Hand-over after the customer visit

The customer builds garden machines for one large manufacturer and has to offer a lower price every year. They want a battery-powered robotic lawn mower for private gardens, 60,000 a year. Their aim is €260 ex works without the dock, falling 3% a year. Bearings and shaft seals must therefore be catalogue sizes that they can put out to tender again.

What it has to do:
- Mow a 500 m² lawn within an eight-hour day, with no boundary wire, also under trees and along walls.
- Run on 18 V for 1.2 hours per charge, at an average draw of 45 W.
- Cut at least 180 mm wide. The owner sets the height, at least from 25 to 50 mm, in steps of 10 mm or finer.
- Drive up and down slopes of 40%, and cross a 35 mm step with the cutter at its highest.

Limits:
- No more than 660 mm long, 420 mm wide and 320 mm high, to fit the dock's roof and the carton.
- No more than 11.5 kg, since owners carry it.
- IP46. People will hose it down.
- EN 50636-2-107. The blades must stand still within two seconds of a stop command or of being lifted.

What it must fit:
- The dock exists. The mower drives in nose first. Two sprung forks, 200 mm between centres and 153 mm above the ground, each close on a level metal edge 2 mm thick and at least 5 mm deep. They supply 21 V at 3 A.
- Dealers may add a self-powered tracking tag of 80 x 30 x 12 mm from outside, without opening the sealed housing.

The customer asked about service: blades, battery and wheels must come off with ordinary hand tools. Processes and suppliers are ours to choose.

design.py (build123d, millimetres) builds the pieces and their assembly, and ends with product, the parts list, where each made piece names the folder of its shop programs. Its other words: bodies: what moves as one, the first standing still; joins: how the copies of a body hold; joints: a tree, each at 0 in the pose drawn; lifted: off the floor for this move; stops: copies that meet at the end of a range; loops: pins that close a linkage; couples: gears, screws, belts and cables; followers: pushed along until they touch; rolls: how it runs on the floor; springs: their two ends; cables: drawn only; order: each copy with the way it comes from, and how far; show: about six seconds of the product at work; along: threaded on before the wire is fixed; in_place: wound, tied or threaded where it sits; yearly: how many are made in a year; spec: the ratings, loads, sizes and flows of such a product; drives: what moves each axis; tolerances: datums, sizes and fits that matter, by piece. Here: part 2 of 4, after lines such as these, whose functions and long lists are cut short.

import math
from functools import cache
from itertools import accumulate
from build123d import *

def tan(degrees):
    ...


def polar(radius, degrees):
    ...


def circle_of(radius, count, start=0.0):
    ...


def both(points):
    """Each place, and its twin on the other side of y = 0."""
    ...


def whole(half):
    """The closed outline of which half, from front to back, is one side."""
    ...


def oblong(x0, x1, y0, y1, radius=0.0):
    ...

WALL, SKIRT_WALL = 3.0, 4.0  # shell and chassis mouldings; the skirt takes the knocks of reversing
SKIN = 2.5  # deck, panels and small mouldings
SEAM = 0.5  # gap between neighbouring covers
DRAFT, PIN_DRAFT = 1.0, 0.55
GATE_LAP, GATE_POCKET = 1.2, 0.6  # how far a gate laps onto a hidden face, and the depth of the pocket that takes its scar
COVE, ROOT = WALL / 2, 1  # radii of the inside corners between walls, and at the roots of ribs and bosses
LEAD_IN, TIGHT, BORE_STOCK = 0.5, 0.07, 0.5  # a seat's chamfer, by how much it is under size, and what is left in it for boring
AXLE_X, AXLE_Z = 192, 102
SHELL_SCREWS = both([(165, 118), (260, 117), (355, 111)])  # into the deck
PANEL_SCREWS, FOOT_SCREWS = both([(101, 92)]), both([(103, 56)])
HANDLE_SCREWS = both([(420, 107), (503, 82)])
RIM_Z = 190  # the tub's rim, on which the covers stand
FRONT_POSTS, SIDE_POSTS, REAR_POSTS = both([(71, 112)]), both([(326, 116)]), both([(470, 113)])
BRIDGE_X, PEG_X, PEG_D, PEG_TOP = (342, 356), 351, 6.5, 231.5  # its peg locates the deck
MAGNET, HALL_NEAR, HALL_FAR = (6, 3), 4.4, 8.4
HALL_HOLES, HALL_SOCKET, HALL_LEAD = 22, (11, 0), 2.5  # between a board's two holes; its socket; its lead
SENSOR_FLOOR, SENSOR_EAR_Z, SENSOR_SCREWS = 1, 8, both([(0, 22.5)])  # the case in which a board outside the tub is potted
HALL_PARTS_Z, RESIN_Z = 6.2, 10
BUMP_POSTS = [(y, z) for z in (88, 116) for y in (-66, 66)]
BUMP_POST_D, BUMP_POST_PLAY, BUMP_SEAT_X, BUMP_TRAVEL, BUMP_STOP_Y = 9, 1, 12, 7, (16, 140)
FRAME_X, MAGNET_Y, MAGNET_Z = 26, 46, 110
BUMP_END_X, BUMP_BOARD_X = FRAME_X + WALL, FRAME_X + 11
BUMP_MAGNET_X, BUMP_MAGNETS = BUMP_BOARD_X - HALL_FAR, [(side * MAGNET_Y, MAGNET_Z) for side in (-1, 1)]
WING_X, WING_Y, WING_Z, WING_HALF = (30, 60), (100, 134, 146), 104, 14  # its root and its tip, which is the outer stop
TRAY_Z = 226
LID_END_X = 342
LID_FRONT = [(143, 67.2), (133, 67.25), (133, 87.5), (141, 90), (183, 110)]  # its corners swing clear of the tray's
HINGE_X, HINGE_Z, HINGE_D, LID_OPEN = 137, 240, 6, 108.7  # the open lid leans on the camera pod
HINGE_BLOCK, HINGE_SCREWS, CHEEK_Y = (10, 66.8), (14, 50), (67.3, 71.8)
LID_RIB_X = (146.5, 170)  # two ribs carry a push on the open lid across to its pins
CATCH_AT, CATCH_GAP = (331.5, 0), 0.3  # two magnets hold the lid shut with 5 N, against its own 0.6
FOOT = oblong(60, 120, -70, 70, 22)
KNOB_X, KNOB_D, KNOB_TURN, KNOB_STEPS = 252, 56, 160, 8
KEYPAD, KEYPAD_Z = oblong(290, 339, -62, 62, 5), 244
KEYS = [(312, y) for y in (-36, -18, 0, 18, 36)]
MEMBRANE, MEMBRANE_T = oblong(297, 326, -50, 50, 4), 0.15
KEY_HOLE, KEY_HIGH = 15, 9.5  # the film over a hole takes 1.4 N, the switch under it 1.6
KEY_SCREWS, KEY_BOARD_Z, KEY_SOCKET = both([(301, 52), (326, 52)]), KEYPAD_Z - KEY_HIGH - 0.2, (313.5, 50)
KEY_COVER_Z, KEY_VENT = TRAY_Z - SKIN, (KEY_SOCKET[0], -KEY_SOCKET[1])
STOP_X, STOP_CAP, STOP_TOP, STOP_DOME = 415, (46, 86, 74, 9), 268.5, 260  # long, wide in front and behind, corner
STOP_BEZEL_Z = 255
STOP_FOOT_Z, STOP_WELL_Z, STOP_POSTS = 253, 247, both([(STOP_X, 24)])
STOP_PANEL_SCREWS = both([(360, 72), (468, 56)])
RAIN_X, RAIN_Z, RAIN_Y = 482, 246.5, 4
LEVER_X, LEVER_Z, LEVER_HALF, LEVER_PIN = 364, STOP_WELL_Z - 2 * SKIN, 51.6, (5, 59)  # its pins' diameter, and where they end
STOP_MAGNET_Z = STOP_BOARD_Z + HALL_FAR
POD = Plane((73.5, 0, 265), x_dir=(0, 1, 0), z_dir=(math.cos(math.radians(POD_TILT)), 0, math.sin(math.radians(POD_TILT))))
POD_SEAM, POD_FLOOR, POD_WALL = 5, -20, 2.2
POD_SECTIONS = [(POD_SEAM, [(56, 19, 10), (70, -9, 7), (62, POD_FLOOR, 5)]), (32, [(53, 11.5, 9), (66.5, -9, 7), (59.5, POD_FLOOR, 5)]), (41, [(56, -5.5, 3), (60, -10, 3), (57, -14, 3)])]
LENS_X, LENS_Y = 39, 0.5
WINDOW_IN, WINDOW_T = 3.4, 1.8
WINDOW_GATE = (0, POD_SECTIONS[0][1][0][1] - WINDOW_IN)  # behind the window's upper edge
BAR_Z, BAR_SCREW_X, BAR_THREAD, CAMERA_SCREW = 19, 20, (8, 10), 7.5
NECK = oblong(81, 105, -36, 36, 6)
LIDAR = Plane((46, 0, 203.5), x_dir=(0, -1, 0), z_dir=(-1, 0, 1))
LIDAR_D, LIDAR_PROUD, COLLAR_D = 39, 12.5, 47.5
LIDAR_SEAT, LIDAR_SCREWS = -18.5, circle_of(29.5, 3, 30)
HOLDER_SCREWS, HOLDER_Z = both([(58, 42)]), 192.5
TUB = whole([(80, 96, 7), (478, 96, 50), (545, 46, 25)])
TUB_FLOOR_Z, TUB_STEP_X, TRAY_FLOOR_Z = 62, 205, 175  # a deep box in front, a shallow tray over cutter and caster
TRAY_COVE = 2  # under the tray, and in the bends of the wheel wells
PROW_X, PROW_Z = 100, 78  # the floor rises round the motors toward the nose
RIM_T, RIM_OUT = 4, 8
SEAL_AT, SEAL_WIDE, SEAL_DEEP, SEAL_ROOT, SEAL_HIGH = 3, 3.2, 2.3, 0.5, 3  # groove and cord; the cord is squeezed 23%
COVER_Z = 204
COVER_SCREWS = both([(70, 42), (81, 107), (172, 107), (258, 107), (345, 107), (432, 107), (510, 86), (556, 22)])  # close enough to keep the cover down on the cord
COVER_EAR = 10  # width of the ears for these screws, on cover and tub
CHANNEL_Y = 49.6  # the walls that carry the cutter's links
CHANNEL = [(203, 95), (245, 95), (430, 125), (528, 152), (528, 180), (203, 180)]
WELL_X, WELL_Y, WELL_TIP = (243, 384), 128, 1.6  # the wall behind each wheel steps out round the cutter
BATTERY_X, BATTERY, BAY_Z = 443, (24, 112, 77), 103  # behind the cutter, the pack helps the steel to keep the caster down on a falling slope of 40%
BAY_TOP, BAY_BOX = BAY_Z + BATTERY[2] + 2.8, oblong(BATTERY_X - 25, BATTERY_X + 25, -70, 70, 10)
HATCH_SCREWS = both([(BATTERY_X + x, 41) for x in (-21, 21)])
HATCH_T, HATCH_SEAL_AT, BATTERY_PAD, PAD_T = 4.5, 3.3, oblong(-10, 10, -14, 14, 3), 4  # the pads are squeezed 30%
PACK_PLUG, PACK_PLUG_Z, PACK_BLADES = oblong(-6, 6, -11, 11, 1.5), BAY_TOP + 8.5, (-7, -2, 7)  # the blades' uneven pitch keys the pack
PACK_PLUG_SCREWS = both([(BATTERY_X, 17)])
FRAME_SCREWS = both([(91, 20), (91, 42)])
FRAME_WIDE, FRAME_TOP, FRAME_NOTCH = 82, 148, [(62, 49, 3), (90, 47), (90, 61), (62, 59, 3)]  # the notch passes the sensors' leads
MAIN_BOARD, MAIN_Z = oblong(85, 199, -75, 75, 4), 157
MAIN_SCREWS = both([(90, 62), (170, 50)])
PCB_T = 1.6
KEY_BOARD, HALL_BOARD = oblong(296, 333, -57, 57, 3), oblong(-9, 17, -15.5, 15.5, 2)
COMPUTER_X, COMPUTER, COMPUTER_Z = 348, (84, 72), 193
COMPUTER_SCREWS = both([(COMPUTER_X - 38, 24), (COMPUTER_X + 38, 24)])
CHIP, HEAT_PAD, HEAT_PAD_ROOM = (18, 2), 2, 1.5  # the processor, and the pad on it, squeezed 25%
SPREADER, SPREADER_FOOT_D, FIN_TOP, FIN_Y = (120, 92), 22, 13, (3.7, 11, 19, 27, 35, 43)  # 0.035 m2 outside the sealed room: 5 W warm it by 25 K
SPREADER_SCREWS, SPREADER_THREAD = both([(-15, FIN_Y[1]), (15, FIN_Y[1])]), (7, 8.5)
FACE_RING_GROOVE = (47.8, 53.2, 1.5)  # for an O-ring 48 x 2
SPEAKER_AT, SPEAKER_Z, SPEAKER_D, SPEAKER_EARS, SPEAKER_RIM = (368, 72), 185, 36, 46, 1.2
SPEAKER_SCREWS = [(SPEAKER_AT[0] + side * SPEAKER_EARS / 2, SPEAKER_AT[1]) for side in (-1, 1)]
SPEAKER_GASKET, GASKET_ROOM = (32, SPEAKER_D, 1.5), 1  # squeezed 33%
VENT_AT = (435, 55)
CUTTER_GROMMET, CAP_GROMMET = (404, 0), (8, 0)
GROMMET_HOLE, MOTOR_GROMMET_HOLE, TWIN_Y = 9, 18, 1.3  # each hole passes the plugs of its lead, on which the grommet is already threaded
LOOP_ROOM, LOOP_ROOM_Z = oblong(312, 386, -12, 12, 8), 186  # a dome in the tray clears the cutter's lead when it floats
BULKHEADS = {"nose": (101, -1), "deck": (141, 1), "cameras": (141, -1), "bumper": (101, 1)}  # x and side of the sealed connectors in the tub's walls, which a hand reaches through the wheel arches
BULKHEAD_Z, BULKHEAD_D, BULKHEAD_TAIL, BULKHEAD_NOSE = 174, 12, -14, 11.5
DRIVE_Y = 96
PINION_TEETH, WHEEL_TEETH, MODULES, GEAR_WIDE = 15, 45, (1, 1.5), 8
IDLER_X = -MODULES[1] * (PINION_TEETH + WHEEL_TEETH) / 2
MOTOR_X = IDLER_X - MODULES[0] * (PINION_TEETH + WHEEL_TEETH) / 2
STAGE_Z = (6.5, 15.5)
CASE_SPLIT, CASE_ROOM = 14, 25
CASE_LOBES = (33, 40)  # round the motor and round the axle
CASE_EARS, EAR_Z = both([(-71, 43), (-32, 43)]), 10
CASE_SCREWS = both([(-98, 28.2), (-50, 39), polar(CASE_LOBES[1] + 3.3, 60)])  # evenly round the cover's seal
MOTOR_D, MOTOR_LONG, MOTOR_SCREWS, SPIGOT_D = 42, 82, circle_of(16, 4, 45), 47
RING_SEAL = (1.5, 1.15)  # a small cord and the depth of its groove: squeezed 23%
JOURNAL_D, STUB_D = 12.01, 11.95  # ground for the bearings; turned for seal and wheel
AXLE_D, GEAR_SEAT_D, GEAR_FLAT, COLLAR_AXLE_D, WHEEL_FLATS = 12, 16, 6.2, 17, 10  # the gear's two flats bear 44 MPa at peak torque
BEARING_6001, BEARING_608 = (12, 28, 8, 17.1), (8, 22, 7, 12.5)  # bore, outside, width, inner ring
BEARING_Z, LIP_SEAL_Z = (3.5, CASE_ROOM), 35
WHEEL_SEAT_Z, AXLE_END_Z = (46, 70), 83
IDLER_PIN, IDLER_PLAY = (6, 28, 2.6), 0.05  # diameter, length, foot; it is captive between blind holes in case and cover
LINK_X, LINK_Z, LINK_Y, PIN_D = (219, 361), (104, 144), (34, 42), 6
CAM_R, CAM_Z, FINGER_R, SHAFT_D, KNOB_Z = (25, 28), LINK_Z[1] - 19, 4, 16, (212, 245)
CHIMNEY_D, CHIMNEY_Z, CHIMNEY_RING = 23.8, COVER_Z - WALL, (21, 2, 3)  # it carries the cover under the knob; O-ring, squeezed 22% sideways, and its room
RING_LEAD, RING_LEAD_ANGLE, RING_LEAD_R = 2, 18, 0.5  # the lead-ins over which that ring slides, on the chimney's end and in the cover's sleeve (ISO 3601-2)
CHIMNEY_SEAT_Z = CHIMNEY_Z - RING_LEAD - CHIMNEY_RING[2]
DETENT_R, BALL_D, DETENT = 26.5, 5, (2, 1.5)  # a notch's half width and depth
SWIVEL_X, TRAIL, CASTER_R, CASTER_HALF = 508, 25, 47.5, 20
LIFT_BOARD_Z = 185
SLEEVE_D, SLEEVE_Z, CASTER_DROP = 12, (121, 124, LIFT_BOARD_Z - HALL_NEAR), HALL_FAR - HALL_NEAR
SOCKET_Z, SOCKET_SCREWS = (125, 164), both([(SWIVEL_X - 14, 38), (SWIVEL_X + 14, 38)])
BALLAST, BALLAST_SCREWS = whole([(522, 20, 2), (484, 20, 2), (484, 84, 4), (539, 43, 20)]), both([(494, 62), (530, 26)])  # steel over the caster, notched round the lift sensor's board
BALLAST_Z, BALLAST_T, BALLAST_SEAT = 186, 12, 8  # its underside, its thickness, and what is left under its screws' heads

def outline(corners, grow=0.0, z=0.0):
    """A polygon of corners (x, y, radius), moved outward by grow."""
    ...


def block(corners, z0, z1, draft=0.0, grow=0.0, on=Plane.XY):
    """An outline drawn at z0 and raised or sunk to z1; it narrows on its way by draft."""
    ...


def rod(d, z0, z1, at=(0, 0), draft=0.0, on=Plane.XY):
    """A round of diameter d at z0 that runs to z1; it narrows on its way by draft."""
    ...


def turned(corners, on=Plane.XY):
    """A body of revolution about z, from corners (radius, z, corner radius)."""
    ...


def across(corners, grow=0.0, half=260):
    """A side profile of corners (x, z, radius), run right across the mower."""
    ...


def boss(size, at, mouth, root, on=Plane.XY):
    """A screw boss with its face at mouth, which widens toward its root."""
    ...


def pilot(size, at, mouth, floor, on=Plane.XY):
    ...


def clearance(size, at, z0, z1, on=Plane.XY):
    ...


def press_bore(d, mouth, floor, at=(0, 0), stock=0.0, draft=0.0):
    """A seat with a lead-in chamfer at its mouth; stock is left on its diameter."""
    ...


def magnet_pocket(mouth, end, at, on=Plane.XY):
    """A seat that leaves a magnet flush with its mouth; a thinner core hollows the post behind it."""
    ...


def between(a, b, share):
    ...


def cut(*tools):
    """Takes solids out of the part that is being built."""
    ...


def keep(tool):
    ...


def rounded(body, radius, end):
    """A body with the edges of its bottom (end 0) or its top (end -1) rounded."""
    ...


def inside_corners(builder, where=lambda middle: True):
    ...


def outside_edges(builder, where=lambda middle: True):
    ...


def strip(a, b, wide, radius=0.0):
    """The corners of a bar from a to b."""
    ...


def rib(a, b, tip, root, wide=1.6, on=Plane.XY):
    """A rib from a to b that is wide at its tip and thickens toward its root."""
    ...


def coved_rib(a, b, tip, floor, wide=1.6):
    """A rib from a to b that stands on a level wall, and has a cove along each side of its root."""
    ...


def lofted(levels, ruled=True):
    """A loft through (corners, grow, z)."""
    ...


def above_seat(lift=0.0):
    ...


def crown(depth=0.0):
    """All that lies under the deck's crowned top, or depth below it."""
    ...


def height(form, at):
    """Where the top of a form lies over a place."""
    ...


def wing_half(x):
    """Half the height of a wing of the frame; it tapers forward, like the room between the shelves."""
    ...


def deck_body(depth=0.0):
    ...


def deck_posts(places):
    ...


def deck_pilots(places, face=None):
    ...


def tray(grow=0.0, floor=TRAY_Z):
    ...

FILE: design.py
def make_deck():
    screws = SHELL_SCREWS + PANEL_SCREWS + HANDLE_SCREWS
    sensor, under, cove = [(STOP_X + x, y) for x, y in SENSOR_SCREWS], TRAY_Z - SKIN, SKIN / 2
    tray_back = rounded(tray(SKIN, under), cove + SKIN, 0)
    with BuildPart() as room:
        add(deck_body(SKIN))
        fillet(outside_edges(room, lambda p: p.Z > under), cove)
        cut(tray_back)
        fillet(outside_edges(room, lambda p: p.Z > under), cove)
        cut(*deck_posts(screws))
    with BuildPart() as trough:
        add(rounded(tray(), cove, 0))
        cut(block(KEYPAD, KEYPAD_Z, TRAY_Z - 1, -2))
        fillet(outside_edges(trough, lambda p: p.Z < KEYPAD_Z), cove)
    with BuildPart() as key_room:
        add(rounded(block(KEYPAD, KEYPAD_Z - SKIN, TRAY_Z - 4, -2, -SKIN), cove, -1))
        cut(rod(10.6, KEYPAD_Z - 5, KEYPAD_Z, CATCH_AT, -DRAFT), *[boss(2.9, at, KEY_BOARD_Z, KEYPAD_Z) for at in KEY_SCREWS])
    with BuildPart() as deck:
        add(deck_body())
        keep(above_seat(0.05) + tray_back)
        cut(room.part)
        cut(trough.part)
        cut(key_room.part)
        cut(block(FOOT, 220, 260, -0.6, SEAM / 2 - 0.2))
        add([*[boss(2.9, at, under + 9.5, TRAY_Z - 1) for at in sensor],
             *[rib((LEVER_X - 6, y), (LEVER_X + 6, y), LEVER_Z - LEVER_PIN[0] / 2 - 0.15, TRAY_Z - 1, 1.8) for y in (2 - LEVER_PIN[1], LEVER_PIN[1] - 2)]])  # these keep the stop lever's pins in their forks
        cut(Pos(STOP_X, 0, 0) * block(HALL_BOARD, under - 1, TRAY_Z + 1, grow=2.4), rod(MAGNET[0] + 0.1, KEYPAD_Z, KEYPAD_Z - MAGNET[1], CATCH_AT))
        cut(*deck_pilots(screws), *[pilot(2.9, at, KEY_BOARD_Z, KEYPAD_Z - 1) for at in KEY_SCREWS], *[pilot(2.9, at, under, under + 8) for at in sensor])
        cut(*[clearance(3.5, at, TRAY_Z - 4, TRAY_Z + 1) for at in STOP_PANEL_SCREWS + both([(HINGE_X, y) for y in HINGE_SCREWS])])
        cut(*[rod(KEY_HOLE, KEYPAD_Z - 4, KEYPAD_Z + 1, at) for at in KEYS], rod(KNOB_D + 2, TRAY_Z - 4, TRAY_Z + 1, (KNOB_X, 0)), rod(10, TRAY_Z - 4, TRAY_Z + 1, (RAIN_X - 2, 0)), rod(PEG_D + 0.6, TRAY_Z - 4, TRAY_Z + 1, (PEG_X, 0)))
        with Locations((KNOB_X, 0, TRAY_Z)):  # a tick for every 5 mm of cutting height
            with PolarLocations(KNOB_D / 2 + 4, KNOB_STEPS + 1, -KNOB_TURN / 2, KNOB_TURN, endpoint=True):
                Box(4, 1.2, 0.8, mode=Mode.SUBTRACT)
    return deck.part


def make_lid():
    plan = whole([*LID_FRONT, (LID_END_X, 110)])
    catch_z = KEYPAD_Z + CATCH_GAP
    with BuildPart() as lid:
        add(tray(-SEAM - 0.2) & block(plan, 225, 270) & crown())
        cheeks = [block(oblong(HINGE_X - 3.7, HINGE_X + 8, *sorted(side * y for y in CHEEK_Y)), HINGE_Z - 4, 260, -0.6) for side in (-1, 1)]
        feet = [rib((LID_END_X - 14, side * 55), (LID_END_X - 6, side * 55), KEYPAD_Z, 262) for side in (-1, 1)]
        ribs = [rib((x, -CHEEK_Y[1] + 2), (x, CHEEK_Y[1] - 2), HINGE_Z - 6, 262) for x in LID_RIB_X]
        ribs += [rib((HINGE_X + 7, side * (CHEEK_Y[1] - 2)), (LID_RIB_X[1] + 1.5, side * (CHEEK_Y[1] - 2)), HINGE_Z - 6.5, 262) for side in (-1, 1)]
        cut(crown(SKIN) - cheeks - feet - ribs - rod(8.6, catch_z, 262, CATCH_AT, -0.6))
        add([rod(HINGE_D, side * (CHEEK_Y[0] - 5.8), side * (CHEEK_Y[0] + 1), (HINGE_X, HINGE_Z), on=Plane.XZ) for side in (-1, 1)])
        cut(magnet_pocket(catch_z, height(crown(SKIN), CATCH_AT), CATCH_AT))
    return lid.part


def make_hinge_block():
    """Its hole lies on the y axis; it stands on the deck's tray."""
    foot, roof, end = TRAY_Z - HINGE_Z, 2.6, HINGE_BLOCK[1]
    with BuildPart() as part:
        add(block(oblong(-5, 5, *HINGE_BLOCK, 1.5), foot, 5, 0.6))
        fillet(part.edges().group_by(Axis.Z)[-1], 1)
        cut(block(oblong(-2.6, 2.6, HINGE_SCREWS[0] + 3.4, HINGE_SCREWS[1] - 3.4, 1), foot, roof, DRAFT), block(oblong(-2.6, 2.6, HINGE_SCREWS[1] + 3.4, end - 2.2, 1), foot, -5.4, DRAFT), block(oblong(-2.6, 2.6, HINGE_SCREWS[1] + 3.8, end - 7.5, 1), -6, roof, DRAFT, -0.3))
        cut(*[pilot(3.5, (0, y), foot, roof) for y in HINGE_SCREWS], rod(HINGE_D + 0.3, -end - 1, -end + 5.8, on=Plane.XZ))
    return part.part


def stop_outline(behind=0.0):
    long, front, back, radius = STOP_CAP
    return whole([(STOP_X - long / 2, front / 2, radius), (STOP_X + long / 2 + behind, back / 2, radius)])


def stop_well(depth=0.0):
    """The cap's well, with room behind for its swing; or what lies depth under its floor."""
    return block(stop_outline(1), STOP_WELL_Z - depth, 262, -DRAFT, 0.6 + 0.8 * depth)


def stop_bezel(depth=0.0):
    return lofted([(stop_outline(), grow - depth * 1.3, z - depth * 0.8) for grow, z in ((23, 239), (13, 244.5), (7.5, 250), (4.5, STOP_BEZEL_Z))], ruled=False)


def stop_panel_body(depth=0.0):
    scoop = across([(LID_END_X - 5, 246 - depth), (LID_END_X + 4, 249 - depth), (LID_END_X + 14, 258 - depth), (LID_END_X - 5, 262)], half=52 + depth)
    bump = rod(14.5 - depth * 1.2, RAIN_Z - depth, RAIN_Z - 7 - depth, (RAIN_X, 0), -35)
    return crown(depth) + stop_bezel(depth) + bump - scoop


def make_stop_panel():
    front = block(oblong(LID_END_X + SEAM + 0.5, 520, -120, 120), TRAY_Z + 0.5, 270, -0.6)
    fork = LEVER_PIN[0] / 2 + 0.12
    with BuildPart() as room:
        add(stop_panel_body(SKIN))
        cut(stop_well(SKIN))
        cut(*[rib((LEVER_X - 5.5, y), (LEVER_X + 5.5, y), LEVER_Z - 3.5, 262, 1.8) for y in (-LEVER_HALF - 1.3, LEVER_HALF + 1.3)])  # forks for the lever
        cut(*[boss(3.5, at, TRAY_Z, 262) for at in STOP_PANEL_SCREWS], block(oblong(330, LID_END_X + 3, -87, 87), TRAY_Z + 0.5, 270, -0.6))
    with BuildPart() as panel:
        add(stop_panel_body() & (tray(-SEAM - 0.2, TRAY_Z - 1) & (front + [boss(3.5, at, TRAY_Z, 230) for at in STOP_PANEL_SCREWS])))
        cut(room.part)
        cut(stop_well())
        cut(*[rod(9, STOP_WELL_Z - 4, STOP_WELL_Z + 1, (x + 0.3, y)) for x, y in STOP_POSTS])
        cut(*[across([(LEVER_X - fork - 0.1, LEVER_Z - 4), (LEVER_X + fork + 0.1, LEVER_Z - 4), (LEVER_X + fork, LEVER_Z + fork, 2), (LEVER_X - fork, LEVER_Z + fork, 2)], half=4).moved(Pos(0, side * LEVER_HALF, 0)) for side in (-1, 1)])
        cut(*deck_pilots(STOP_PANEL_SCREWS, TRAY_Z), *[rod(2.1, RAIN_Z - 5, RAIN_Z + 1, (RAIN_X, y)) for y in (-RAIN_Y, RAIN_Y)])
    return panel.part


def stop_cap_body(depth=0.0):
    """Straight sides, and a top that is crowned both ways."""
    dome = Pos(STOP_X, 0, STOP_TOP - STOP_DOME) * Rot(90, 0, 0) * Rot(0, 0, -90) * Solid.make_sphere(STOP_DOME - depth)
    return block(stop_outline(), STOP_FOOT_Z - depth, STOP_TOP + 1, DRAFT, -depth) & dome


def make_stop_cap():
    end = STOP_WELL_Z - SKIN
    with BuildPart() as room:
        add(stop_cap_body(2))
        fillet(room.faces().filter_by(GeomType.SPHERE)[0].edges(), ROOT)
        cut(*[rib((x - u, y - v), (x + u, y + v), STOP_TOP - 6, STOP_TOP) for x, y in STOP_POSTS for u, v in ((6, 0), (0, 6))])  # spring seats
    with BuildPart() as cap:
        add(stop_cap_body())
        fillet(cap.faces().filter_by(GeomType.SPHERE)[0].edges(), 2.5)
        cut(room.part)
        add([boss(3.5, at, end, STOP_TOP - 2.8) for at in STOP_POSTS])
        cut(*[pilot(3.5, at, end, STOP_TOP - 4) for at in STOP_POSTS])
    return cap.part


def make_stop_lever():
    """A ribbed plate that is screwed to the cap's posts and carries the magnet; it rests against the underside of the well."""
    plan, (pin_d, pin_end) = whole([(LEVER_X - 3.5, LEVER_HALF, 2.5), (LEVER_X + 8, LEVER_HALF, 5), (STOP_X + 8, 30, 5)]), LEVER_PIN
    with BuildPart() as lever:
        add([block(plan, LEVER_Z, LEVER_Z + SKIN, DRAFT), block(plan, LEVER_Z, LEVER_Z - 3.5, DRAFT)])
        cut(block(plan, LEVER_Z, LEVER_Z - 4, -DRAFT, -2))
        add(rod(9.5, STOP_MAGNET_Z, LEVER_Z + 1, (STOP_X, 0), -DRAFT))
        add([rod(pin_d, side * (LEVER_HALF - 1), side * pin_end, (LEVER_X, LEVER_Z), on=Plane.XZ) for side in (-1, 1)])
        cut(rod(MAGNET[0] + 0.1, STOP_MAGNET_Z, STOP_MAGNET_Z + MAGNET[1], (STOP_X, 0)), *[clearance(3.5, at, LEVER_Z, LEVER_Z + SKIN) for at in STOP_POSTS])
    return lever.part


def make_sensor_case():
    """A cup in which a Hall board is potted; z = 0 is the board's back. Two pegs locate the board."""
    mouth = SENSOR_EAR_Z + SKIN
    with BuildPart() as case:
        add(block(HALL_BOARD, mouth, -SENSOR_FLOOR, DRAFT, 2))
        add(block(strip(*[(x, y * 1.18) for x, y in SENSOR_SCREWS], 8, 3.5), mouth, SENSOR_EAR_Z, DRAFT))
        cut(block(HALL_BOARD, 0, mouth, -DRAFT, 0.3))
        add([rod(3, 0, PCB_T, at, DRAFT) for at in both([(0, HALL_HOLES / 2)])])
        cut(*[clearance(2.9, at, SENSOR_EAR_Z, mouth) for at in SENSOR_SCREWS])
    return case.part


def make_resin():
    """Fills a sensor's case over the board and its plug. It is drawn hollow where it buries the parts"""
    with BuildPart() as resin:
        add(block(HALL_BOARD, PCB_T, RESIN_Z, -DRAFT, 0.3 + PCB_T * tan(DRAFT)))
        cut(block(HALL_BOARD, PCB_T, HALL_PARTS_Z, grow=-1), rod(HALL_LEAD, PCB_T, RESIN_Z, HALL_SOCKET))
    return resin.part


def make_key_cover():
    """Seals the key board's room from below; z = 0 is the deck's underside, and a lip locates it"""
    with BuildPart() as cover:
        add([block(KEYPAD, 0, -WALL, DRAFT, 1.5), block(KEYPAD, 0, 2, DRAFT, -2.1)])
        cut(block(KEYPAD, 0, 3, -DRAFT, -3.7), rod(GROMMET_HOLE, -WALL, 0, KEY_SOCKET), rod(5, -WALL, 0, KEY_VENT))
    return cover.part


def make_key_membrane():
    with BuildPart() as sheet:
        add(block(MEMBRANE, 0, MEMBRANE_T))
    return sheet.part


def under_pod(depth=0.0):
    return block(oblong(-90, 90, -60, POD_FLOOR - depth), -30, 70, on=POD)


def foot_body(depth=0.0):
    neck = Solid.make_loft([outline(oblong(NECK[0][0] - 0.4 * grow / 9, NECK[1][0] + grow, NECK[0][1] - grow, NECK[2][1] + grow, 6 + grow / 2), -depth, z) for grow, z in ((12, 234), (5, 241), (1, 248), (0, 255))])
    return deck_body(depth) + (neck & under_pod(depth))


def pod_screws():
    return [POD.from_local_coords((x, POD_FLOOR - SKIN, BAR_Z)) for x in (-BAR_SCREW_X, BAR_SCREW_X)]

def make_pod_foot():
    with BuildPart() as foot:
        add(foot_body() & block(FOOT, 220, 260, -0.6, -SEAM / 2 - 0.2))
        cut(foot_body(SKIN) - deck_posts(FOOT_SCREWS))
        keep(above_seat(0.05))
        cut(*deck_pilots(FOOT_SCREWS), *[rod(4, 240, 255, (p.X - 0.2, p.Y)) for p in pod_screws()], rod(GROMMET_HOLE + 5, 240, 255, (pod_screws()[0].X - 0.3, 0)))
    return foot.part


def pod_outline(k):
    half = POD_SECTIONS[k][1]
    return half + [(-x, y, r) for x, y, r in half[::-1]]


def make_pod_housing():
    (front, _), (shoulder, _), (back, _) = POD_SECTIONS
    with BuildPart() as room:
        add(lofted([(pod_outline(0), -POD_WALL, front), (pod_outline(1), -POD_WALL - 0.4, shoulder - 1), (pod_outline(2), -1.6, back - 2.6)]))
        fillet(room.edges().filter_by_position(Axis.Z, shoulder - 1.1, shoulder - 0.9) + room.edges().group_by(Axis.Z)[-1], POD_WALL / 2)
    with BuildPart() as housing:
        add(lofted([(pod_outline(k), 0, z) for k, z in enumerate((front, shoulder, back))]))
        cut(room.part)
        cut(*[rod(d, -POD_FLOOR + 1, -POD_FLOOR - 3, (x, BAR_Z), on=Plane.XZ) for d, x in ((3.4, -BAR_SCREW_X), (3.4, BAR_SCREW_X), (GROMMET_HOLE, 0))])
    return housing.part


def make_pod_bezel():
    with BuildPart() as bezel:
        add(lofted([(pod_outline(0), -2.2, 0), (pod_outline(0), 0, 3), (pod_outline(0), 0, POD_SEAM)]))
        add(block(pod_outline(0), POD_SEAM, POD_SEAM + 2, 17, -POD_WALL - 0.1))
        cut(block(pod_outline(0), 0, 3.4, 1, -3.2), block(pod_outline(0), 0, POD_SEAM + 3, -1, -4.7))
    return bezel.part


def make_pod_window():
    with BuildPart() as window:
        add(block(pod_outline(0), 0, WINDOW_T, grow=-WINDOW_IN))
    return window.part


def make_pod_mask():
    """The black plate behind the window, with an opening for each lens and three light slits."""
    with BuildPart() as mask:
        add(block(pod_outline(0), WINDOW_T, 3.4, grow=-WINDOW_IN))
        cut(Pos(*WINDOW_GATE) * block(oblong(-4.5, 4.5, -GATE_LAP - 0.6, 1, 0.5), WINDOW_T, WINDOW_T + GATE_POCKET))  # takes the scar of the window's gate
        for side in (-1, 1):
            cut(block([(side * x, LENS_Y + y, 2.5) for x, y in ((LENS_X - 12, -9), (LENS_X + 14, -9), (LENS_X + 9, 9), (LENS_X - 9, 9))], 1, 4))
        with Locations(*[(0, LENS_Y - 1 + y, 2.6) for y in (-3.2, 0, 3.2)]):
            Box(46, 1.2, 2, mode=Mode.SUBTRACT)
    return mask.part


def camera_screws():
    return [(x + way * CAMERA_SCREW, LENS_Y + way * CAMERA_SCREW) for x in (-LENS_X, LENS_X) for way in (-1, 1)]


def bar_floor():
    """The pod's floor inside, as (y at BAR_Z, rise)."""
    rise = 0.4 / (POD_SECTIONS[1][0] - 1 - POD_SEAM)
    return POD_FLOOR + POD_WALL + (BAR_Z - POD_SEAM) * rise, rise


def camera_bar_casting():
    floor, _ = bar_floor()
    with BuildPart() as bar:
        add(block([(-50, -10, 2), (-30, -10, 2), (-26, -15, 2), (-14, -15, 2), (-10, -8, 2), (10, -8, 2), (14, -15, 2), (26, -15, 2), (30, -10, 2), (50, -10, 2), (50, 10.5, 3), (-50, 10.5, 3)], BAR_Z, BAR_Z + 3, 2))
        for x in (-BAR_SCREW_X, BAR_SCREW_X):
            add(lofted([(oblong(x - 3.2, x + 3.2, floor + 0.25, -6, 1), 0, BAR_Z - 4), (oblong(x - 3.4, x + 3.4, floor, -5.8, 1), 0, BAR_Z), (oblong(x - 3.2, x + 3.2, floor + 0.25, -6, 1), 0, BAR_Z + 4)]))
    return bar.part


def make_camera_bar():
    """Holds both cameras in one plane, and clamps the pod to its foot"""
    floor, _ = bar_floor()
    with BuildPart() as bar:
        add(camera_bar_casting())
        for x in (-BAR_SCREW_X, BAR_SCREW_X):
            cut(rod(3, -floor + 1, -floor - BAR_THREAD[0], (x, BAR_Z), on=Plane.XZ), rod(2.5, -floor, -floor - BAR_THREAD[1], (x, BAR_Z), on=Plane.XZ))
        cut(*[rod(2, BAR_Z - 1, BAR_Z + 4, at) for at in camera_screws()])
    return bar.part


def holder_ear(side):
    """An ear of the lidar's holder, which lies level under the nose panel."""
    x, y = HOLDER_SCREWS[1]
    return LIDAR.location.inverse() * block(oblong(x - 6, x + 6, side * (y - 8), side * (y + 5)), HOLDER_Z - SKIN, HOLDER_Z)


def holder_slot(side):
    spot = LIDAR.to_local_coords(Vector(HOLDER_SCREWS[1][0], side * HOLDER_SCREWS[1][1], HOLDER_Z - SKIN / 2))
    return block(oblong(spot.X - 2, spot.X + 2, spot.Y - 2.4, spot.Y + 2.4, 1.5), -30, 0)


def make_lidar_holder():
    plate = LIDAR_SEAT + SKIN
    with BuildPart() as holder:
        add(block([(-35, -8, 3), (-8, -34, 8), (8, -34, 8), (35, -8, 3), (35, 19, 3), (16, 27, 8), (-16, 27, 8), (-35, 19, 3)], LIDAR_SEAT, plate))
        add(rod(COLLAR_D, 0, plate, draft=-0.6))
        fillet(inside_corners(holder), SKIN / 2)
        add([boss(2.9, at, plate + 8, plate) for at in LIDAR_SCREWS] + [holder_ear(side) for side in (-1, 1)])
        add([block(oblong(side * 31.5, side * 35, -7, 7), LIDAR_SEAT, z, DRAFT) for side in (-1, 1) for z in (LIDAR_SEAT + 7.5, LIDAR_SEAT - 4.5)])
        cut(rounded(rod(COLLAR_D - 4.4, -2, LIDAR_SEAT, draft=-DRAFT), ROOT, -1), rod(LIDAR_D + 0.8, -3, 1))
        cut(*[pilot(2.9, at, LIDAR_SEAT, plate + 8) for at in LIDAR_SCREWS], *[holder_slot(side) for side in (-1, 1)])
    return holder.part


def side_plane(side, y=DRIVE_Y):
    return Plane((AXLE_X, side * y, AXLE_Z), x_dir=(1, 0, 0), z_dir=(0, side, 0))


def bulkhead(name):
    """A connector's place on the outside of the tub's drafted wall: z outward, and x the way its plug's lead leaves."""
    x, side = BULKHEADS[name]
    y, z = polar(1, DRAFT)
    return Plane((x, side * (DRIVE_Y - (RIM_Z - BULKHEAD_Z) * tan(DRAFT)), BULKHEAD_Z), x_dir=(-1, 0, 0) if name == "bumper" else (0, side * z, y), z_dir=(0, side * y, -z))


def battery_outline():
    return oblong(BATTERY_X - BATTERY[0] / 2, BATTERY_X + BATTERY[0] / 2, -BATTERY[1] / 2, BATTERY[1] / 2, 3)


def band(corners, at, wide, z0, z1):
    """A ring that follows an outline, at a distance from it."""
    return block(corners, z0, z1, grow=at + wide / 2) - block(corners, z0, z1, grow=at - wide / 2)


def ears(places, z0, z1, wide, draft=0.0):
    """Level tabs from the tub's rim out to each place."""
    tabs = []
    for x, y in places:
        inward = Vector(1, 0) if x < 80 and abs(y) < 90 else Vector(-1, 0) if x > 545 else Vector(-0.6, -math.copysign(0.8, y)) if x > 500 else Vector(0.5, -math.copysign(0.85, y)) if x < 80 else Vector(0, -math.copysign(1, y))
        spot = Vector(x, y)
        reach = 10 if abs(y) < 110 else abs(y) - 98 + 9 * (x < 80)
        tabs.append(block(strip(tuple(spot - inward * (wide / 2))[:2], tuple(spot + inward * reach)[:2], wide, wide / 2 - 1), z0, z1, draft))
    return tabs


def bay_box(depth=0.0):
    """The well that hangs from the tray round the battery's bay."""
    return block(BAY_BOX, BAY_Z + depth, RIM_Z, -0.6, -depth)


def tub_body(depth=0.0):
    """The tub less what is hollowed from below: the room under the tray, the battery's bay, four posts that carry the main board, and domes over the caster's magnet and the cutter's lead."""
    under = block(oblong(TUB_STEP_X - depth, 600, -120, 120), TRAY_FLOOR_Z + depth, 50, -DRAFT) - bay_box(depth)
    bay = block(battery_outline(), BAY_TOP + depth, 50, -0.6, 0.5 + depth)
    posts = [block(oblong(70 if x < 100 else x - 5, x + 1 if x < 100 else x + 5, y - 5, y + 5, 3), MAIN_Z - 11 + depth, 50, -0.6, depth) for x, y in MAIN_SCREWS]
    dome = rod(SLEEVE_D + 2 + 4 * depth / WALL, SLEEVE_Z[2] + 1.4 + 2 * depth / WALL, TRAY_FLOOR_Z - 1, (SWIVEL_X, 0), -DRAFT)
    loop = block(LOOP_ROOM, LOOP_ROOM_Z + depth, TRAY_FLOOR_Z - 1, -DRAFT, depth)
    prow = across([(60, PROW_Z), (PROW_X, PROW_Z), (PROW_X + 26, PROW_Z - 26), (60, PROW_Z - 26)], depth)
    return block(TUB, RIM_Z + depth, TUB_FLOOR_Z + depth, DRAFT, -depth) - [rounded(under, TRAY_COVE + depth, -1), *[rounded(room, COVE + depth, -1) for room in (bay, loop)], *[rounded(post, ROOT + depth / 2, -1) for post in posts], dome, prow]


def wheel_well(side):
    """The wall that carries the tub's side on behind a wheel, and hangs from its rim; it thickens toward its root."""
    def plan(z):
        (step, end), start = WELL_X, TUB_STEP_X - 10
        half, flank = WELL_TIP / 2 + (z - TUB_FLOOR_Z) * tan(PIN_DRAFT), DRIVE_Y - (RIM_Z - z) * tan(DRAFT)
        back, inner, outer = DRIVE_Y - (RIM_Z - TUB_FLOOR_Z) * tan(DRAFT) - WELL_TIP / 2 - half, TRAY_COVE, TRAY_COVE + 2 * half
        corners = [(start, back, 0), (step + half, back, outer), (step + half, WELL_Y - half, inner), (end + half, WELL_Y - half, half - 0.3),
                   (end + half, WELL_Y + half, half - 0.3), (step - half, WELL_Y + half, outer), (step - half, flank, inner), (start, flank, 0)]
        return [(x, side * y, r) for x, y, r in corners], 0, z

    return lofted([plan(TUB_FLOOR_Z), plan(RIM_Z - 1)])


def ear_root(side, at):
    """How far a gearbox's boss reaches inward: the low ones run on under the floor."""
    return -16 if AXLE_Z - side * at[1] < TUB_FLOOR_Z else -3


def chimney():
    """It carries the O-ring on a step; the end beyond the ring is a lead-in."""
    foot, outside, seat = TRAY_FLOOR_Z + 1, CHIMNEY_D / 2, CHIMNEY_RING[0] / 2
    end = [(seat, CHIMNEY_Z - RING_LEAD, 2 * RING_LEAD_R), (seat - RING_LEAD * tan(RING_LEAD_ANGLE), CHIMNEY_Z, RING_LEAD_R), (0, CHIMNEY_Z)]
    return turned([(0, foot), (outside + (CHIMNEY_SEAT_Z - foot) * tan(0.6), foot), (outside, CHIMNEY_SEAT_Z), (seat, CHIMNEY_SEAT_Z), *end], Plane((KNOB_X, 0, 0)))


def make_tub(stock=0.0):
    """The holes for the links' pins are moulded with stock, and reamed."""
    tray_floor, ledge = TRAY_FLOOR_Z + WALL, RIM_Z - RIM_T
    hall = both([(SWIVEL_X, HALL_HOLES / 2)])
    standing = [(3.5, at, MAIN_Z, MAIN_Z - 10) for at in MAIN_SCREWS] + [(2.9, at, PACK_PLUG_Z, BAY_TOP + 1) for at in PACK_PLUG_SCREWS]
    standing += [(2.9, at, COMPUTER_Z, tray_floor - 1) for at in COMPUTER_SCREWS] + [(2.9, at, LIFT_BOARD_Z, tray_floor - 1) for at in hall]
    standing += [(2.9, at, SPEAKER_Z, tray_floor - 1) for at in SPEAKER_SCREWS]
    standing += [(3.5, at, BALLAST_Z, tray_floor - 1) for at in BALLAST_SCREWS]
    closed = [(at, PROW_Z) for at in FRAME_SCREWS] + [(at, BAY_Z) for at in HATCH_SCREWS]
    below_rim = lambda p: p.Z < RIM_Z and math.dist((p.X, p.Y), (SWIVEL_X, 0)) > SLEEVE_D
    with BuildPart() as room:
        add(tub_body(WALL))
        cut(chimney())
        fillet(outside_edges(room, below_rim), COVE)
        cut(*[coved_rib((x, -DRIVE_Y), (x, DRIVE_Y), tray_floor + 5, tray_floor, 1.8) for x in (225, 280, 478)], *[coved_rib((398, side * 16), (398, side * DRIVE_Y), tray_floor + 5, tray_floor, 1.8) for side in (-1, 1)])
    with BuildPart() as tub:
        add(tub_body())
        fillet(outside_edges(tub, lambda p: p.X > WELL_X[0] and abs(p.Y) > 80 and p.Z < ledge), COVE + WALL)
        add(block(TUB, ledge, RIM_Z, grow=RIM_OUT))
        for side in (-1, 1):
            add([wheel_well(side), block(oblong(WELL_X[0] - 4, WELL_X[1] + 4, side * DRIVE_Y, side * (WELL_Y + 4)), ledge, RIM_Z)])
        fillet(inside_corners(tub, lambda p: abs(p.Z - ledge) < 0.01 or p.X > WELL_X[0] and abs(p.Y) > 80 and p.Z < ledge), COVE)
        for side in (-1, 1):
            wall = block(oblong(190, 540, *sorted((side * CHANNEL_Y, side * (CHANNEL_Y + 4)))), TRAY_FLOOR_Z + 1, 90, 0.55)
            add((wall & across(CHANNEL)) - bay_box(1))
        add([boss(3.5, at, SOCKET_Z[1], TRAY_FLOOR_Z + 1) for at in SOCKET_SCREWS])
        fillet(inside_corners(tub, lambda p: p.X > TUB_STEP_X - 5 and 30 < abs(p.Y) < 60), COVE)
        add([*ears(FRONT_POSTS + SIDE_POSTS + REAR_POSTS, ledge, RIM_Z, 14), *ears(COVER_SCREWS, RIM_Z, ledge, COVER_EAR, DRAFT), *[boss(3.5, at, RIM_Z - 13, RIM_Z) for at in COVER_SCREWS]])
        add([seat for side in (-1, 1) for seat in (rod(60, -3, 0, (MOTOR_X, 0), on=side_plane(side)), *[rod(9, EAR_Z, ear_root(side, at), at, -0.6, side_plane(side)) for at in CASE_EARS])])
        fillet(inside_corners(tub, lambda p: AXLE_Z + 35 < p.Z < BULKHEAD_Z - 10), COVE)  # the upper bosses of the gearboxes
        cut(room.part)
        add([*[boss(size, at, top, root) for size, at, top, root in standing], *[rod(7.6, face + 16, face + WALL - 1, at, -0.6) for at, face in closed],
             chimney(), rod(SPEAKER_D, SPEAKER_Z - GASKET_ROOM, tray_floor - 1, SPEAKER_AT, -DRAFT)])
        cut(rounded(band(TUB, SEAL_AT, SEAL_WIDE, RIM_Z - SEAL_DEEP, RIM_Z), SEAL_ROOT, 0),  # the seal's groove and the screws' holes
            *[pilot(size, at, top, top - 8.9) for size, at, top, _ in standing], *[pilot(4.2, at, face, face + 14) for at, face in closed],
            *[pilot(3.5, at, RIM_Z, RIM_Z - 13) for at in COVER_SCREWS], *[pilot(3.5, at, SOCKET_Z[1], TRAY_FLOOR_Z + 1) for at in SOCKET_SCREWS],
            *[clearance(4.2, at, RIM_Z - RIM_T, RIM_Z) for at in FRONT_POSTS + SIDE_POSTS + REAR_POSTS])
        cut(rod(SHAFT_D + 0.3, TRAY_FLOOR_Z, CHIMNEY_Z, (KNOB_X, 0), 0.5), rod(SPEAKER_GASKET[0], SPEAKER_Z, tray_floor, SPEAKER_AT, DRAFT),  # the openings in the tray
            *[rod(3, TRAY_FLOOR_Z, tray_floor, (SPEAKER_AT[0] + x, SPEAKER_AT[1] + y)) for x, y in [(0, 0), *circle_of(6, 6), *circle_of(12, 12)]],
            rod(MOTOR_GROMMET_HOLE, TRAY_FLOOR_Z, tray_floor, CUTTER_GROMMET), Pos(BATTERY_X, 0, 0) * block(PACK_PLUG, BAY_TOP, BAY_TOP + WALL, grow=0.3))
        cut(*[rod(BULKHEAD_D + 0.4, -side * (DRIVE_Y - 6), -side * DRIVE_Y, (x, BULKHEAD_Z), on=Plane.XZ) for x, side in BULKHEADS.values()],  # those in the sides
            *[rod(SPIGOT_D + 0.4, -7, 0, (MOTOR_X, 0), on=side_plane(side)) for side in (-1, 1)],
            *[pilot(4.2, at, EAR_Z, min(ear_root(side, at) + 2, -2.6), side_plane(side)) for at in CASE_EARS for side in (-1, 1)],
            *[rod(PIN_D - stock, -60, 60, (LINK_X[0], z), on=Plane.XZ) for z in LINK_Z],
            *[rod(PIN_D + 2, side * 60, side * 100, (LINK_X[0], z), on=Plane.XZ) for z in LINK_Z for side in (-1, 1)])  # the pins go in through these
    return tub.part


def make_tub_seal():
    with BuildPart() as seal:
        add(band(TUB, SEAL_AT, SEAL_WIDE - 1.2, 0, SEAL_HIGH))
    return seal.part


def knob_sector(a0, a1, gap):
    """The corners of a lug between two radii of the knob, gap clear of both."""
    return [(r * math.cos(math.radians(a)) - way * gap * math.sin(math.radians(a)), r * math.sin(math.radians(a)) + way * gap * math.cos(math.radians(a))) for r, a, way in ((14, a0, 1), (20, a0, 1), (20, a1, -1), (14, a1, -1))]


def make_inner_cover():
    ceiling, knob, spreader = COVER_Z - WALL, Plane((KNOB_X, 0, 0)), Plane((COMPUTER_X, 0, 0))
    bore, mouth = CHIMNEY_D / 2 + 0.15, CHIMNEY_SEAT_Z - RING_LEAD  # of the sleeve that slides over the chimney's O-ring
    with BuildPart() as cover:
        add([block(TUB, RIM_Z, RIM_Z + WALL, grow=RIM_OUT), *ears(COVER_SCREWS, RIM_Z, RIM_Z + WALL, COVER_EAR), block(TUB, RIM_Z, COVER_Z, 3)])
        fillet(cover.edges().group_by(Axis.Z)[-1], COVE + WALL)
        cut(block(TUB, RIM_Z, ceiling, 3, -WALL))
        add([rod(CHIMNEY_D + 4.8, mouth, ceiling + 1, draft=-DRAFT, on=knob), rod(SHAFT_D + 5, KNOB_Z[0], ceiling + 1, draft=-DRAFT, on=knob)])
        fillet(inside_corners(cover, lambda p: p.Z > RIM_Z + WALL - 0.1), COVE)
        add([coved_rib((x, -94), (x, 94), ceiling - 5, ceiling, 1.8) & block(TUB, RIM_Z, COVER_Z, grow=-2.5) for x in (150, 215, 400, 470)])
        add([rod(BALL_D + 3.6, KNOB_Z[0] - 0.5, COVER_Z - 1, (DETENT_R, 0), -DRAFT, knob), rod(BALL_D + 3.6, ceiling - 5, ceiling + 1, (DETENT_R, 0), -DRAFT, knob)])
        add([block(knob_sector(a, a + 38, 2), COVER_Z - 1, COVER_Z + 7, on=knob) for a in (180 - 38, 180 + KNOB_TURN)])  # end the knob's travel
        cut(turned([(0, ceiling), (bore, ceiling), (bore + 0.05, CHIMNEY_SEAT_Z, 2 * RING_LEAD_R), (bore + 0.05 + RING_LEAD * tan(RING_LEAD_ANGLE), mouth), (0, mouth)], knob))
        cut(rod(SHAFT_D - 0.1, ceiling, KNOB_Z[0], draft=0.5, on=knob), rod(BALL_D + 0.2, ceiling - 2.5, KNOB_Z[0], (DETENT_R, 0), -0.5, knob))
        cut(*[clearance(3.5, at, RIM_Z, RIM_Z + WALL) for at in COVER_SCREWS], rod(5, ceiling, COVER_Z, VENT_AT))
        cut(rod(SPREADER_FOOT_D + 1, ceiling, COVER_Z, on=spreader), *[rod(3.4, ceiling, COVER_Z, at, on=spreader) for at in SPREADER_SCREWS])
        cut(Pos(COMPUTER_X, 0, COVER_Z - FACE_RING_GROOVE[2]) * tube(*FACE_RING_GROOVE))
    return cover.part


def make_hatch():
    top, low = BAY_Z, BAY_Z - HATCH_T
    with BuildPart() as hatch:
        add(block(oblong(BATTERY_X - 25.5, BATTERY_X + 25.5, -66, 66, 8), top, low, 2))
        cut(band(battery_outline(), HATCH_SEAL_AT, SEAL_WIDE, top - SEAL_DEEP, top), *[clearance(4.2, at, low, top) for at in HATCH_SCREWS])
    return hatch.part


def make_hatch_seal():
    with BuildPart() as seal:
        add(band(battery_outline(), HATCH_SEAL_AT, SEAL_WIDE - 1.2, 0, SEAL_HIGH))
    return seal.part


def make_battery_pad():
    with BuildPart() as pad:
        add(block(BATTERY_PAD, 0, PAD_T))
    return pad.part


def make_speaker_gasket():
    return tube(*SPEAKER_GASKET)


def frame_body(depth=0.0):
    """A box that is open toward the tub."""
    sections = [(oblong(-FRAME_WIDE + lean, FRAME_WIDE - lean, PROW_Z - WALL + lean, FRAME_TOP - lean, 6), -depth, x) for x, lean in ((FRAME_X + depth, 1.2), (84 + depth, 0))]
    return Plane.YZ.location * lofted(sections)


def wing(side, depth=0.0):
    """A hollow arm of the frame, open to the rear like its box; or the room in it."""
    (root, tip), (shoulder, neck, end) = WING_X, WING_Y
    plan = [(root, FRAME_WIDE - 2.6), (root, shoulder), (tip, neck), (tip, end - 0.5), (90, end), (90, FRAME_WIDE - 3.3)]
    profile = [(x, WING_Z + way * wing_half(x)) for x, way in ((20, -1), (100, -1), (100, 1), (20, 1))]
    return block([(x, side * y) for x, y in plan], 60, 150, grow=-depth) & across(profile, -depth)


def make_front_frame():
    face, sensors = Plane.YZ, [(y + across_y, z + up_z) for y, z in BUMP_MAGNETS for across_y, up_z in SENSOR_SCREWS]
    ear_x = BUMP_BOARD_X + SENSOR_EAR_Z
    with BuildPart() as rooms:
        add([frame_body(WALL), wing(-1, WALL), wing(1, WALL)])
        fillet(outside_edges(rooms, lambda p: p.X < 84), COVE)
    with BuildPart() as frame:
        add(frame_body())
        fillet(frame.edges().group_by(Axis.X)[0], SKIN)
        add([wing(-1), wing(1)])
        cut(across([(80 - (RIM_Z - 40) * -tan(DRAFT), 40), (100, 40), (100, RIM_Z), (80, RIM_Z)]))
        fillet(outside_edges(frame, lambda p: p.X < 78), SKIN)
        fillet(inside_corners(frame, lambda p: abs(p.Y) < FRAME_WIDE + 1), ROOT)
        cut(rooms.part)
        add(block(oblong(76, PROW_X - 1, -50, 50, 4), PROW_Z - WALL, PROW_Z))
        add([boss(2.9, at, ear_x, FRAME_X + 1, face) for at in sensors])
        cut(*[rod(BUMP_POST_D + BUMP_POST_PLAY, BUMP_END_X, FRAME_X, at, -0.5, face) for at in BUMP_POSTS], *[pilot(2.9, at, ear_x, BUMP_END_X, face) for at in sensors], *[rod(13, FRAME_X, BUMP_END_X, at, on=face) for at in BUMP_MAGNETS])
        cut(*[clearance(4.2, at, 50, PROW_Z) for at in FRAME_SCREWS], block(FRAME_NOTCH, FRAME_TOP - 6, FRAME_TOP + 1))
    return frame.part


def heat_spreader_casting():
    (long, wide), foot = SPREADER, COMPUTER_Z + PCB_T + CHIP[1] + HEAT_PAD_ROOM - COVER_Z
    end, hollow = long / 2 - 3, SPREADER_FOOT_D - 5
    runs = [(-end, end, y) for y in FIN_Y[1:]] + [(way * (hollow / 2 + 2), way * end, FIN_Y[0]) for way in (-1, 1)]
    with BuildPart() as spreader:
        add([block(oblong(-long / 2, long / 2, -wide / 2, wide / 2, 4), 0, SKIN, 3), rod(SPREADER_FOOT_D, 0, foot, draft=3)])
        add([block(strip((x0, side * y), (x1, side * y), 1.5, 0.5), FIN_TOP, SKIN - 0.1, -3) for x0, x1, y in runs for side in (-1, 1)])
        add([rod(5.6, SPREADER_THREAD[1] + 2.5, SKIN - 0.1, at, -3) for at in SPREADER_SCREWS])
        cut(rod(hollow, SKIN, foot + WALL, draft=6))
    return spreader.part


def make_heat_spreader():
    """Stands with its fins outside on the inner cover, z = 0; its foot reaches through the cover to the pad on the processor."""
    with BuildPart() as spreader:
        add(heat_spreader_casting())
        cut(*[rod(d, 0, deep, at) for at in SPREADER_SCREWS for d, deep in zip((3, 2.5), SPREADER_THREAD)])
    return spreader.part


def bare_board(corners, holes, d):
    with BuildPart() as board:
        extrude(Face(outline(corners)), PCB_T, (0, 0, 1))
        with Locations(*holes):
            Hole(d / 2)
    return board.part


def make_main_board():
    return bare_board(MAIN_BOARD, MAIN_SCREWS, 3.8)


def make_key_board():
    return bare_board(KEY_BOARD, KEY_SCREWS, 3.2)


def make_hall_board():
    return bare_board(HALL_BOARD, both([(0, HALL_HOLES / 2)]), 3.2)


def make_ballast():
    """Cut from steel plate; it keeps the mower from tipping forward downhill. Its screws' heads are sunk."""
    with BuildPart() as ballast:
        add(block(BALLAST, 0, BALLAST_T))
        cut(*[clearance(3.5, at, 0, BALLAST_T) for at in BALLAST_SCREWS])
        cut(*[rod(8, BALLAST_SEAT, BALLAST_T, at) for at in BALLAST_SCREWS])
    return ballast.part


def gear(module, teeth, backlash=0.12):
    """The section of an involute gear of 20 degrees, with a tooth on +x. Each flank is two arcs on the involute, and runs on radially inside the base circle."""
    pitch, step = module * teeth / 2, 360 / teeth
    base, root, tip = pitch * math.cos(math.radians(20)), pitch - 1.25 * module, pitch + module
    involute = lambda r: math.tan(math.acos(base / r)) - math.acos(base / r)
    half = lambda r: math.degrees((math.pi * module / 4 - backlash / 2) / pitch + involute(pitch) - involute(max(r, base)))
    radii = [max(root, base) + (tip - max(root, base)) * share for share in (0, 0.15, 0.4, 0.7, 1)]
    edges = []
    for middle in (step * k for k in range(teeth)):
        for way in (-1, 1):
            flank = [polar(r, middle + way * half(r)) for r in radii]
            edges += [Edge.make_three_point_arc(*flank[:3]), Edge.make_three_point_arc(*flank[2:])]
            edges += [Edge.make_line(polar(root, middle + way * half(root)), flank[0])] if base > root else []
        edges.append(Edge.make_three_point_arc(*[polar(tip, middle + way * half(tip)) for way in (-1, 0, 1)]))
        edges.append(Edge.make_three_point_arc(*[polar(root, middle + angle) for angle in (half(root), step / 2, step - half(root))]))
    return Face(Wire.combine(edges)[0])


def flatted(d, flat, z0, z1, twice=False, draft=0.0):
    """A round with a flat toward +x, or with two."""
    return rod(d, z0, z1, draft=draft) & block(oblong(-flat if twice else -d, flat, -d, d), z0, z1, draft)


def make_pinion():
    with BuildPart() as pinion:
        extrude(gear(MODULES[0], PINION_TEETH), GEAR_WIDE, (0, 0, 1))
        cut(flatted(6.05, 2.53, -1, 9))
    return pinion.part


def make_idler():
    step = STAGE_Z[1] - STAGE_Z[0]
    with BuildPart() as idler:
        extrude(gear(MODULES[0], WHEEL_TEETH), GEAR_WIDE, (0, 0, 1))
        extrude(gear(MODULES[1], PINION_TEETH), step + GEAR_WIDE + 1, (0, 0, 1))
        Hole((IDLER_PIN[0] + IDLER_PLAY) / 2)
    return idler.part


def make_axle_gear():
    with BuildPart() as wheel:
        extrude(gear(MODULES[1], WHEEL_TEETH), GEAR_WIDE, (0, 0, 1))
        with BuildSketch():
            with PolarLocations(20, 6, 30):
                Circle(6)
        extrude(amount=GEAR_WIDE, mode=Mode.SUBTRACT)
        cut(flatted(GEAR_SEAT_D + 0.06, GEAR_FLAT + 0.06, -1, 9, twice=True))
    return wheel.part


def make_gear_spacer():
    """Its narrow end faces the bearing's inner ring."""
    low, top, bore = BEARING_Z[0] + BEARING_6001[2] + 0.3, STAGE_Z[1], GEAR_SEAT_D / 2 + 0.1
    return revolved((bore, low), (bore + 0.7, low), (bore + 2, low + 1.2), (bore + 2, top), (bore, top))


def axle_profile():
    """(diameter, z) along the axle, from its inner end."""
    seat, collar = BEARING_Z[0] + BEARING_6001[2] + 0.1, STAGE_Z[1] + GEAR_WIDE
    stub = BEARING_Z[1] + BEARING_6001[2] + 0.5
    steps = [(JOURNAL_D - 1, BEARING_Z[0]), (JOURNAL_D, BEARING_Z[0] + 0.5), (JOURNAL_D, seat), (GEAR_SEAT_D - 0.6, seat), (GEAR_SEAT_D, seat + 0.3), (GEAR_SEAT_D, collar), (COLLAR_AXLE_D, collar), (COLLAR_AXLE_D, CASE_ROOM - 0.1)]
    return steps + [(JOURNAL_D, CASE_ROOM - 0.1), (JOURNAL_D, stub), (STUB_D, stub + 0.3), (STUB_D, WHEEL_SEAT_Z[1] - 0.5), (STUB_D - 1, WHEEL_SEAT_Z[1]), (8, WHEEL_SEAT_Z[1]), (8, AXLE_END_Z - 1), (6, AXLE_END_Z)]

def make_axle():
    profile = axle_profile()
    with BuildPart() as axle:
        with BuildSketch(Plane.XZ):
            Polygon((0, profile[0][1]), *[(d / 2, z) for d, z in profile], (0, AXLE_END_Z), align=None)
        revolve(axis=Axis.Z)
        cut(*[block(oblong(side * GEAR_FLAT, side * 10, -10, 10), 5, STAGE_Z[1] + GEAR_WIDE) for side in (-1, 1)])
        cut(*[block(oblong(*sorted((side * WHEEL_FLATS / 2, side * 10)), -10, 10), *WHEEL_SEAT_Z) for side in (-1, 1)])
    return axle.part


def case_body(z0, z1, grow=0.0, draft=DRAFT):
    """The gearbox's outline between two levels: a lobe round the motor and one round the axle."""
    def level(z):
        small, large = (r + grow - abs(z - CASE_SPLIT) * tan(draft) for r in CASE_LOBES)
        lean = math.degrees(math.acos((small - large) / -MOTOR_X))
        at = lambda x, r, a: (x + polar(r, a)[0], polar(r, a)[1], z)
        return Wire([Edge.make_three_point_arc(at(0, large, -lean), at(0, large, 0), at(0, large, lean)), Edge.make_line(at(0, large, lean), at(MOTOR_X, small, lean)),
                     Edge.make_three_point_arc(at(MOTOR_X, small, lean), at(MOTOR_X, small, 180), at(MOTOR_X, small, -lean)), Edge.make_line(at(MOTOR_X, small, -lean), at(0, large, -lean))])

    return Solid.make_loft([level(z0), level(z1)], ruled=True)


def toward_screw(at, share):
    """A place on the way out from the gear train's centre line to one of the cover's screws."""
    return between((min(max(at[0], MOTOR_X), 0), 0), at, share)


def make_gear_case(stock=0.0):
    """The bearing's seat is moulded with stock, and bored."""
    bore, outside, wide, ring_d = BEARING_6001
    with BuildPart() as case:
        add(case_body(0, CASE_SPLIT))
        fillet(case.edges().group_by(Axis.Z)[0], SKIN)
        add([boss(3.5, at, SKIN + 0.2, CASE_SPLIT) for at in CASE_SCREWS] + [rod(SPIGOT_D, 0, -3, (MOTOR_X, 0))])
        add([rib(at, toward_screw(at, 0.8), SKIN + 0.2, CASE_SPLIT, 5) for at in CASE_SCREWS])  # tie the bosses to the wall
        add([block(strip((x, y * 1.16), (x, y * 0.6), 12, 5), CASE_SPLIT, EAR_Z, DRAFT) for x, y in CASE_EARS])
        cut(case_body(WALL, CASE_SPLIT, -WALL))
        add([rod(outside + 6, BEARING_Z[0] + wide, WALL - 1, draft=-DRAFT), rod(11, STAGE_Z[0] - 0.3, WALL - 1, (IDLER_X, 0), -DRAFT)])
        fillet(inside_corners(case, lambda p: abs(p.Z - WALL) < 0.01), COVE)
        cut(press_bore(outside - TIGHT, BEARING_Z[0] + wide, BEARING_Z[0], stock=stock), rod(ring_d + 4, WALL - 0.8, CASE_SPLIT), press_bore(IDLER_PIN[0] + IDLER_PLAY, STAGE_Z[0] - 0.3, IDLER_PIN[2] - 0.1, (IDLER_X, 0)))
        cut(rod(MOTOR_D + 0.4, 0, -4, (MOTOR_X, 0)), rod(22.1, -1, 4, (MOTOR_X, 0)), *[rod(4.5, -1, 4, (MOTOR_X + x, y)) for x, y in MOTOR_SCREWS])
        cut(Pos(MOTOR_X, 0, 0) * tube(*FACE_RING_GROOVE))
        cut(*[pilot(3.5, at, CASE_SPLIT, 1) for at in CASE_SCREWS], *[clearance(4.2, at, EAR_Z, CASE_SPLIT) for at in CASE_EARS])
    return case.part


def make_gear_cover(stock=0.0):
    """The bearing's seat is moulded with stock, and bored."""
    bore, outside, wide, ring_d = BEARING_6001
    shoulder = BEARING_Z[1] + wide
    with BuildPart() as cover:
        add(case_body(CASE_SPLIT, CASE_ROOM + WALL))
        fillet(cover.edges().group_by(Axis.Z)[-1], COVE + WALL)
        add([block(strip(*[toward_screw(at, share) for share in (1.12, 0.8)], 9, 4), CASE_SPLIT, CASE_SPLIT + WALL) for at in CASE_SCREWS])
        add(turned([(0, CASE_ROOM), (outside / 2 + 3.2, CASE_ROOM), (outside / 2 + 3, shoulder + 1), (14.2, shoulder + 3), (14, LIP_SEAL_Z + 7.5), (0, LIP_SEAL_Z + 7.5)]))
        add([rod(11, CASE_ROOM + 8, CASE_ROOM, (IDLER_X, 0), -DRAFT), case_body(CASE_SPLIT - 1.5, CASE_SPLIT, -WALL - 0.1), case_body(CASE_SPLIT, CASE_SPLIT + 1, -1)])
        cut(case_body(CASE_SPLIT, CASE_ROOM, -WALL - 1.1) + case_body(CASE_SPLIT - 2, CASE_SPLIT, -WALL - 1.1))
        fillet(inside_corners(cover, lambda p: p.Z > CASE_ROOM - 0.1), COVE)
        cut(case_body(CASE_SPLIT, CASE_SPLIT + RING_SEAL[1], -0.8) - case_body(CASE_SPLIT, CASE_SPLIT + RING_SEAL[1], -WALL - 0.1, -DRAFT))  # the seal's groove
        cut(press_bore(outside - TIGHT, CASE_ROOM, shoulder, stock=stock), rod(ring_d + 2, shoulder, LIP_SEAL_Z), press_bore(22, LIP_SEAL_Z + 7.5, LIP_SEAL_Z), press_bore(IDLER_PIN[0] + IDLER_PLAY, CASE_ROOM, IDLER_PIN[1] + IDLER_PIN[2] + 0.2, (IDLER_X, 0)))
        cut(*[clearance(3.5, at, CASE_SPLIT, CASE_SPLIT + WALL) for at in CASE_SCREWS], *[rod(7, CASE_SPLIT + WALL, CASE_ROOM + 4, at, -DRAFT) for at in CASE_SCREWS])
    return cover.part


def make_case_seal():
    cord, _ = RING_SEAL
    with BuildPart() as seal:
        add(case_body(0, cord, -1.2, 0) - case_body(0, cord, -1.2 - cord, 0))
    return seal.part
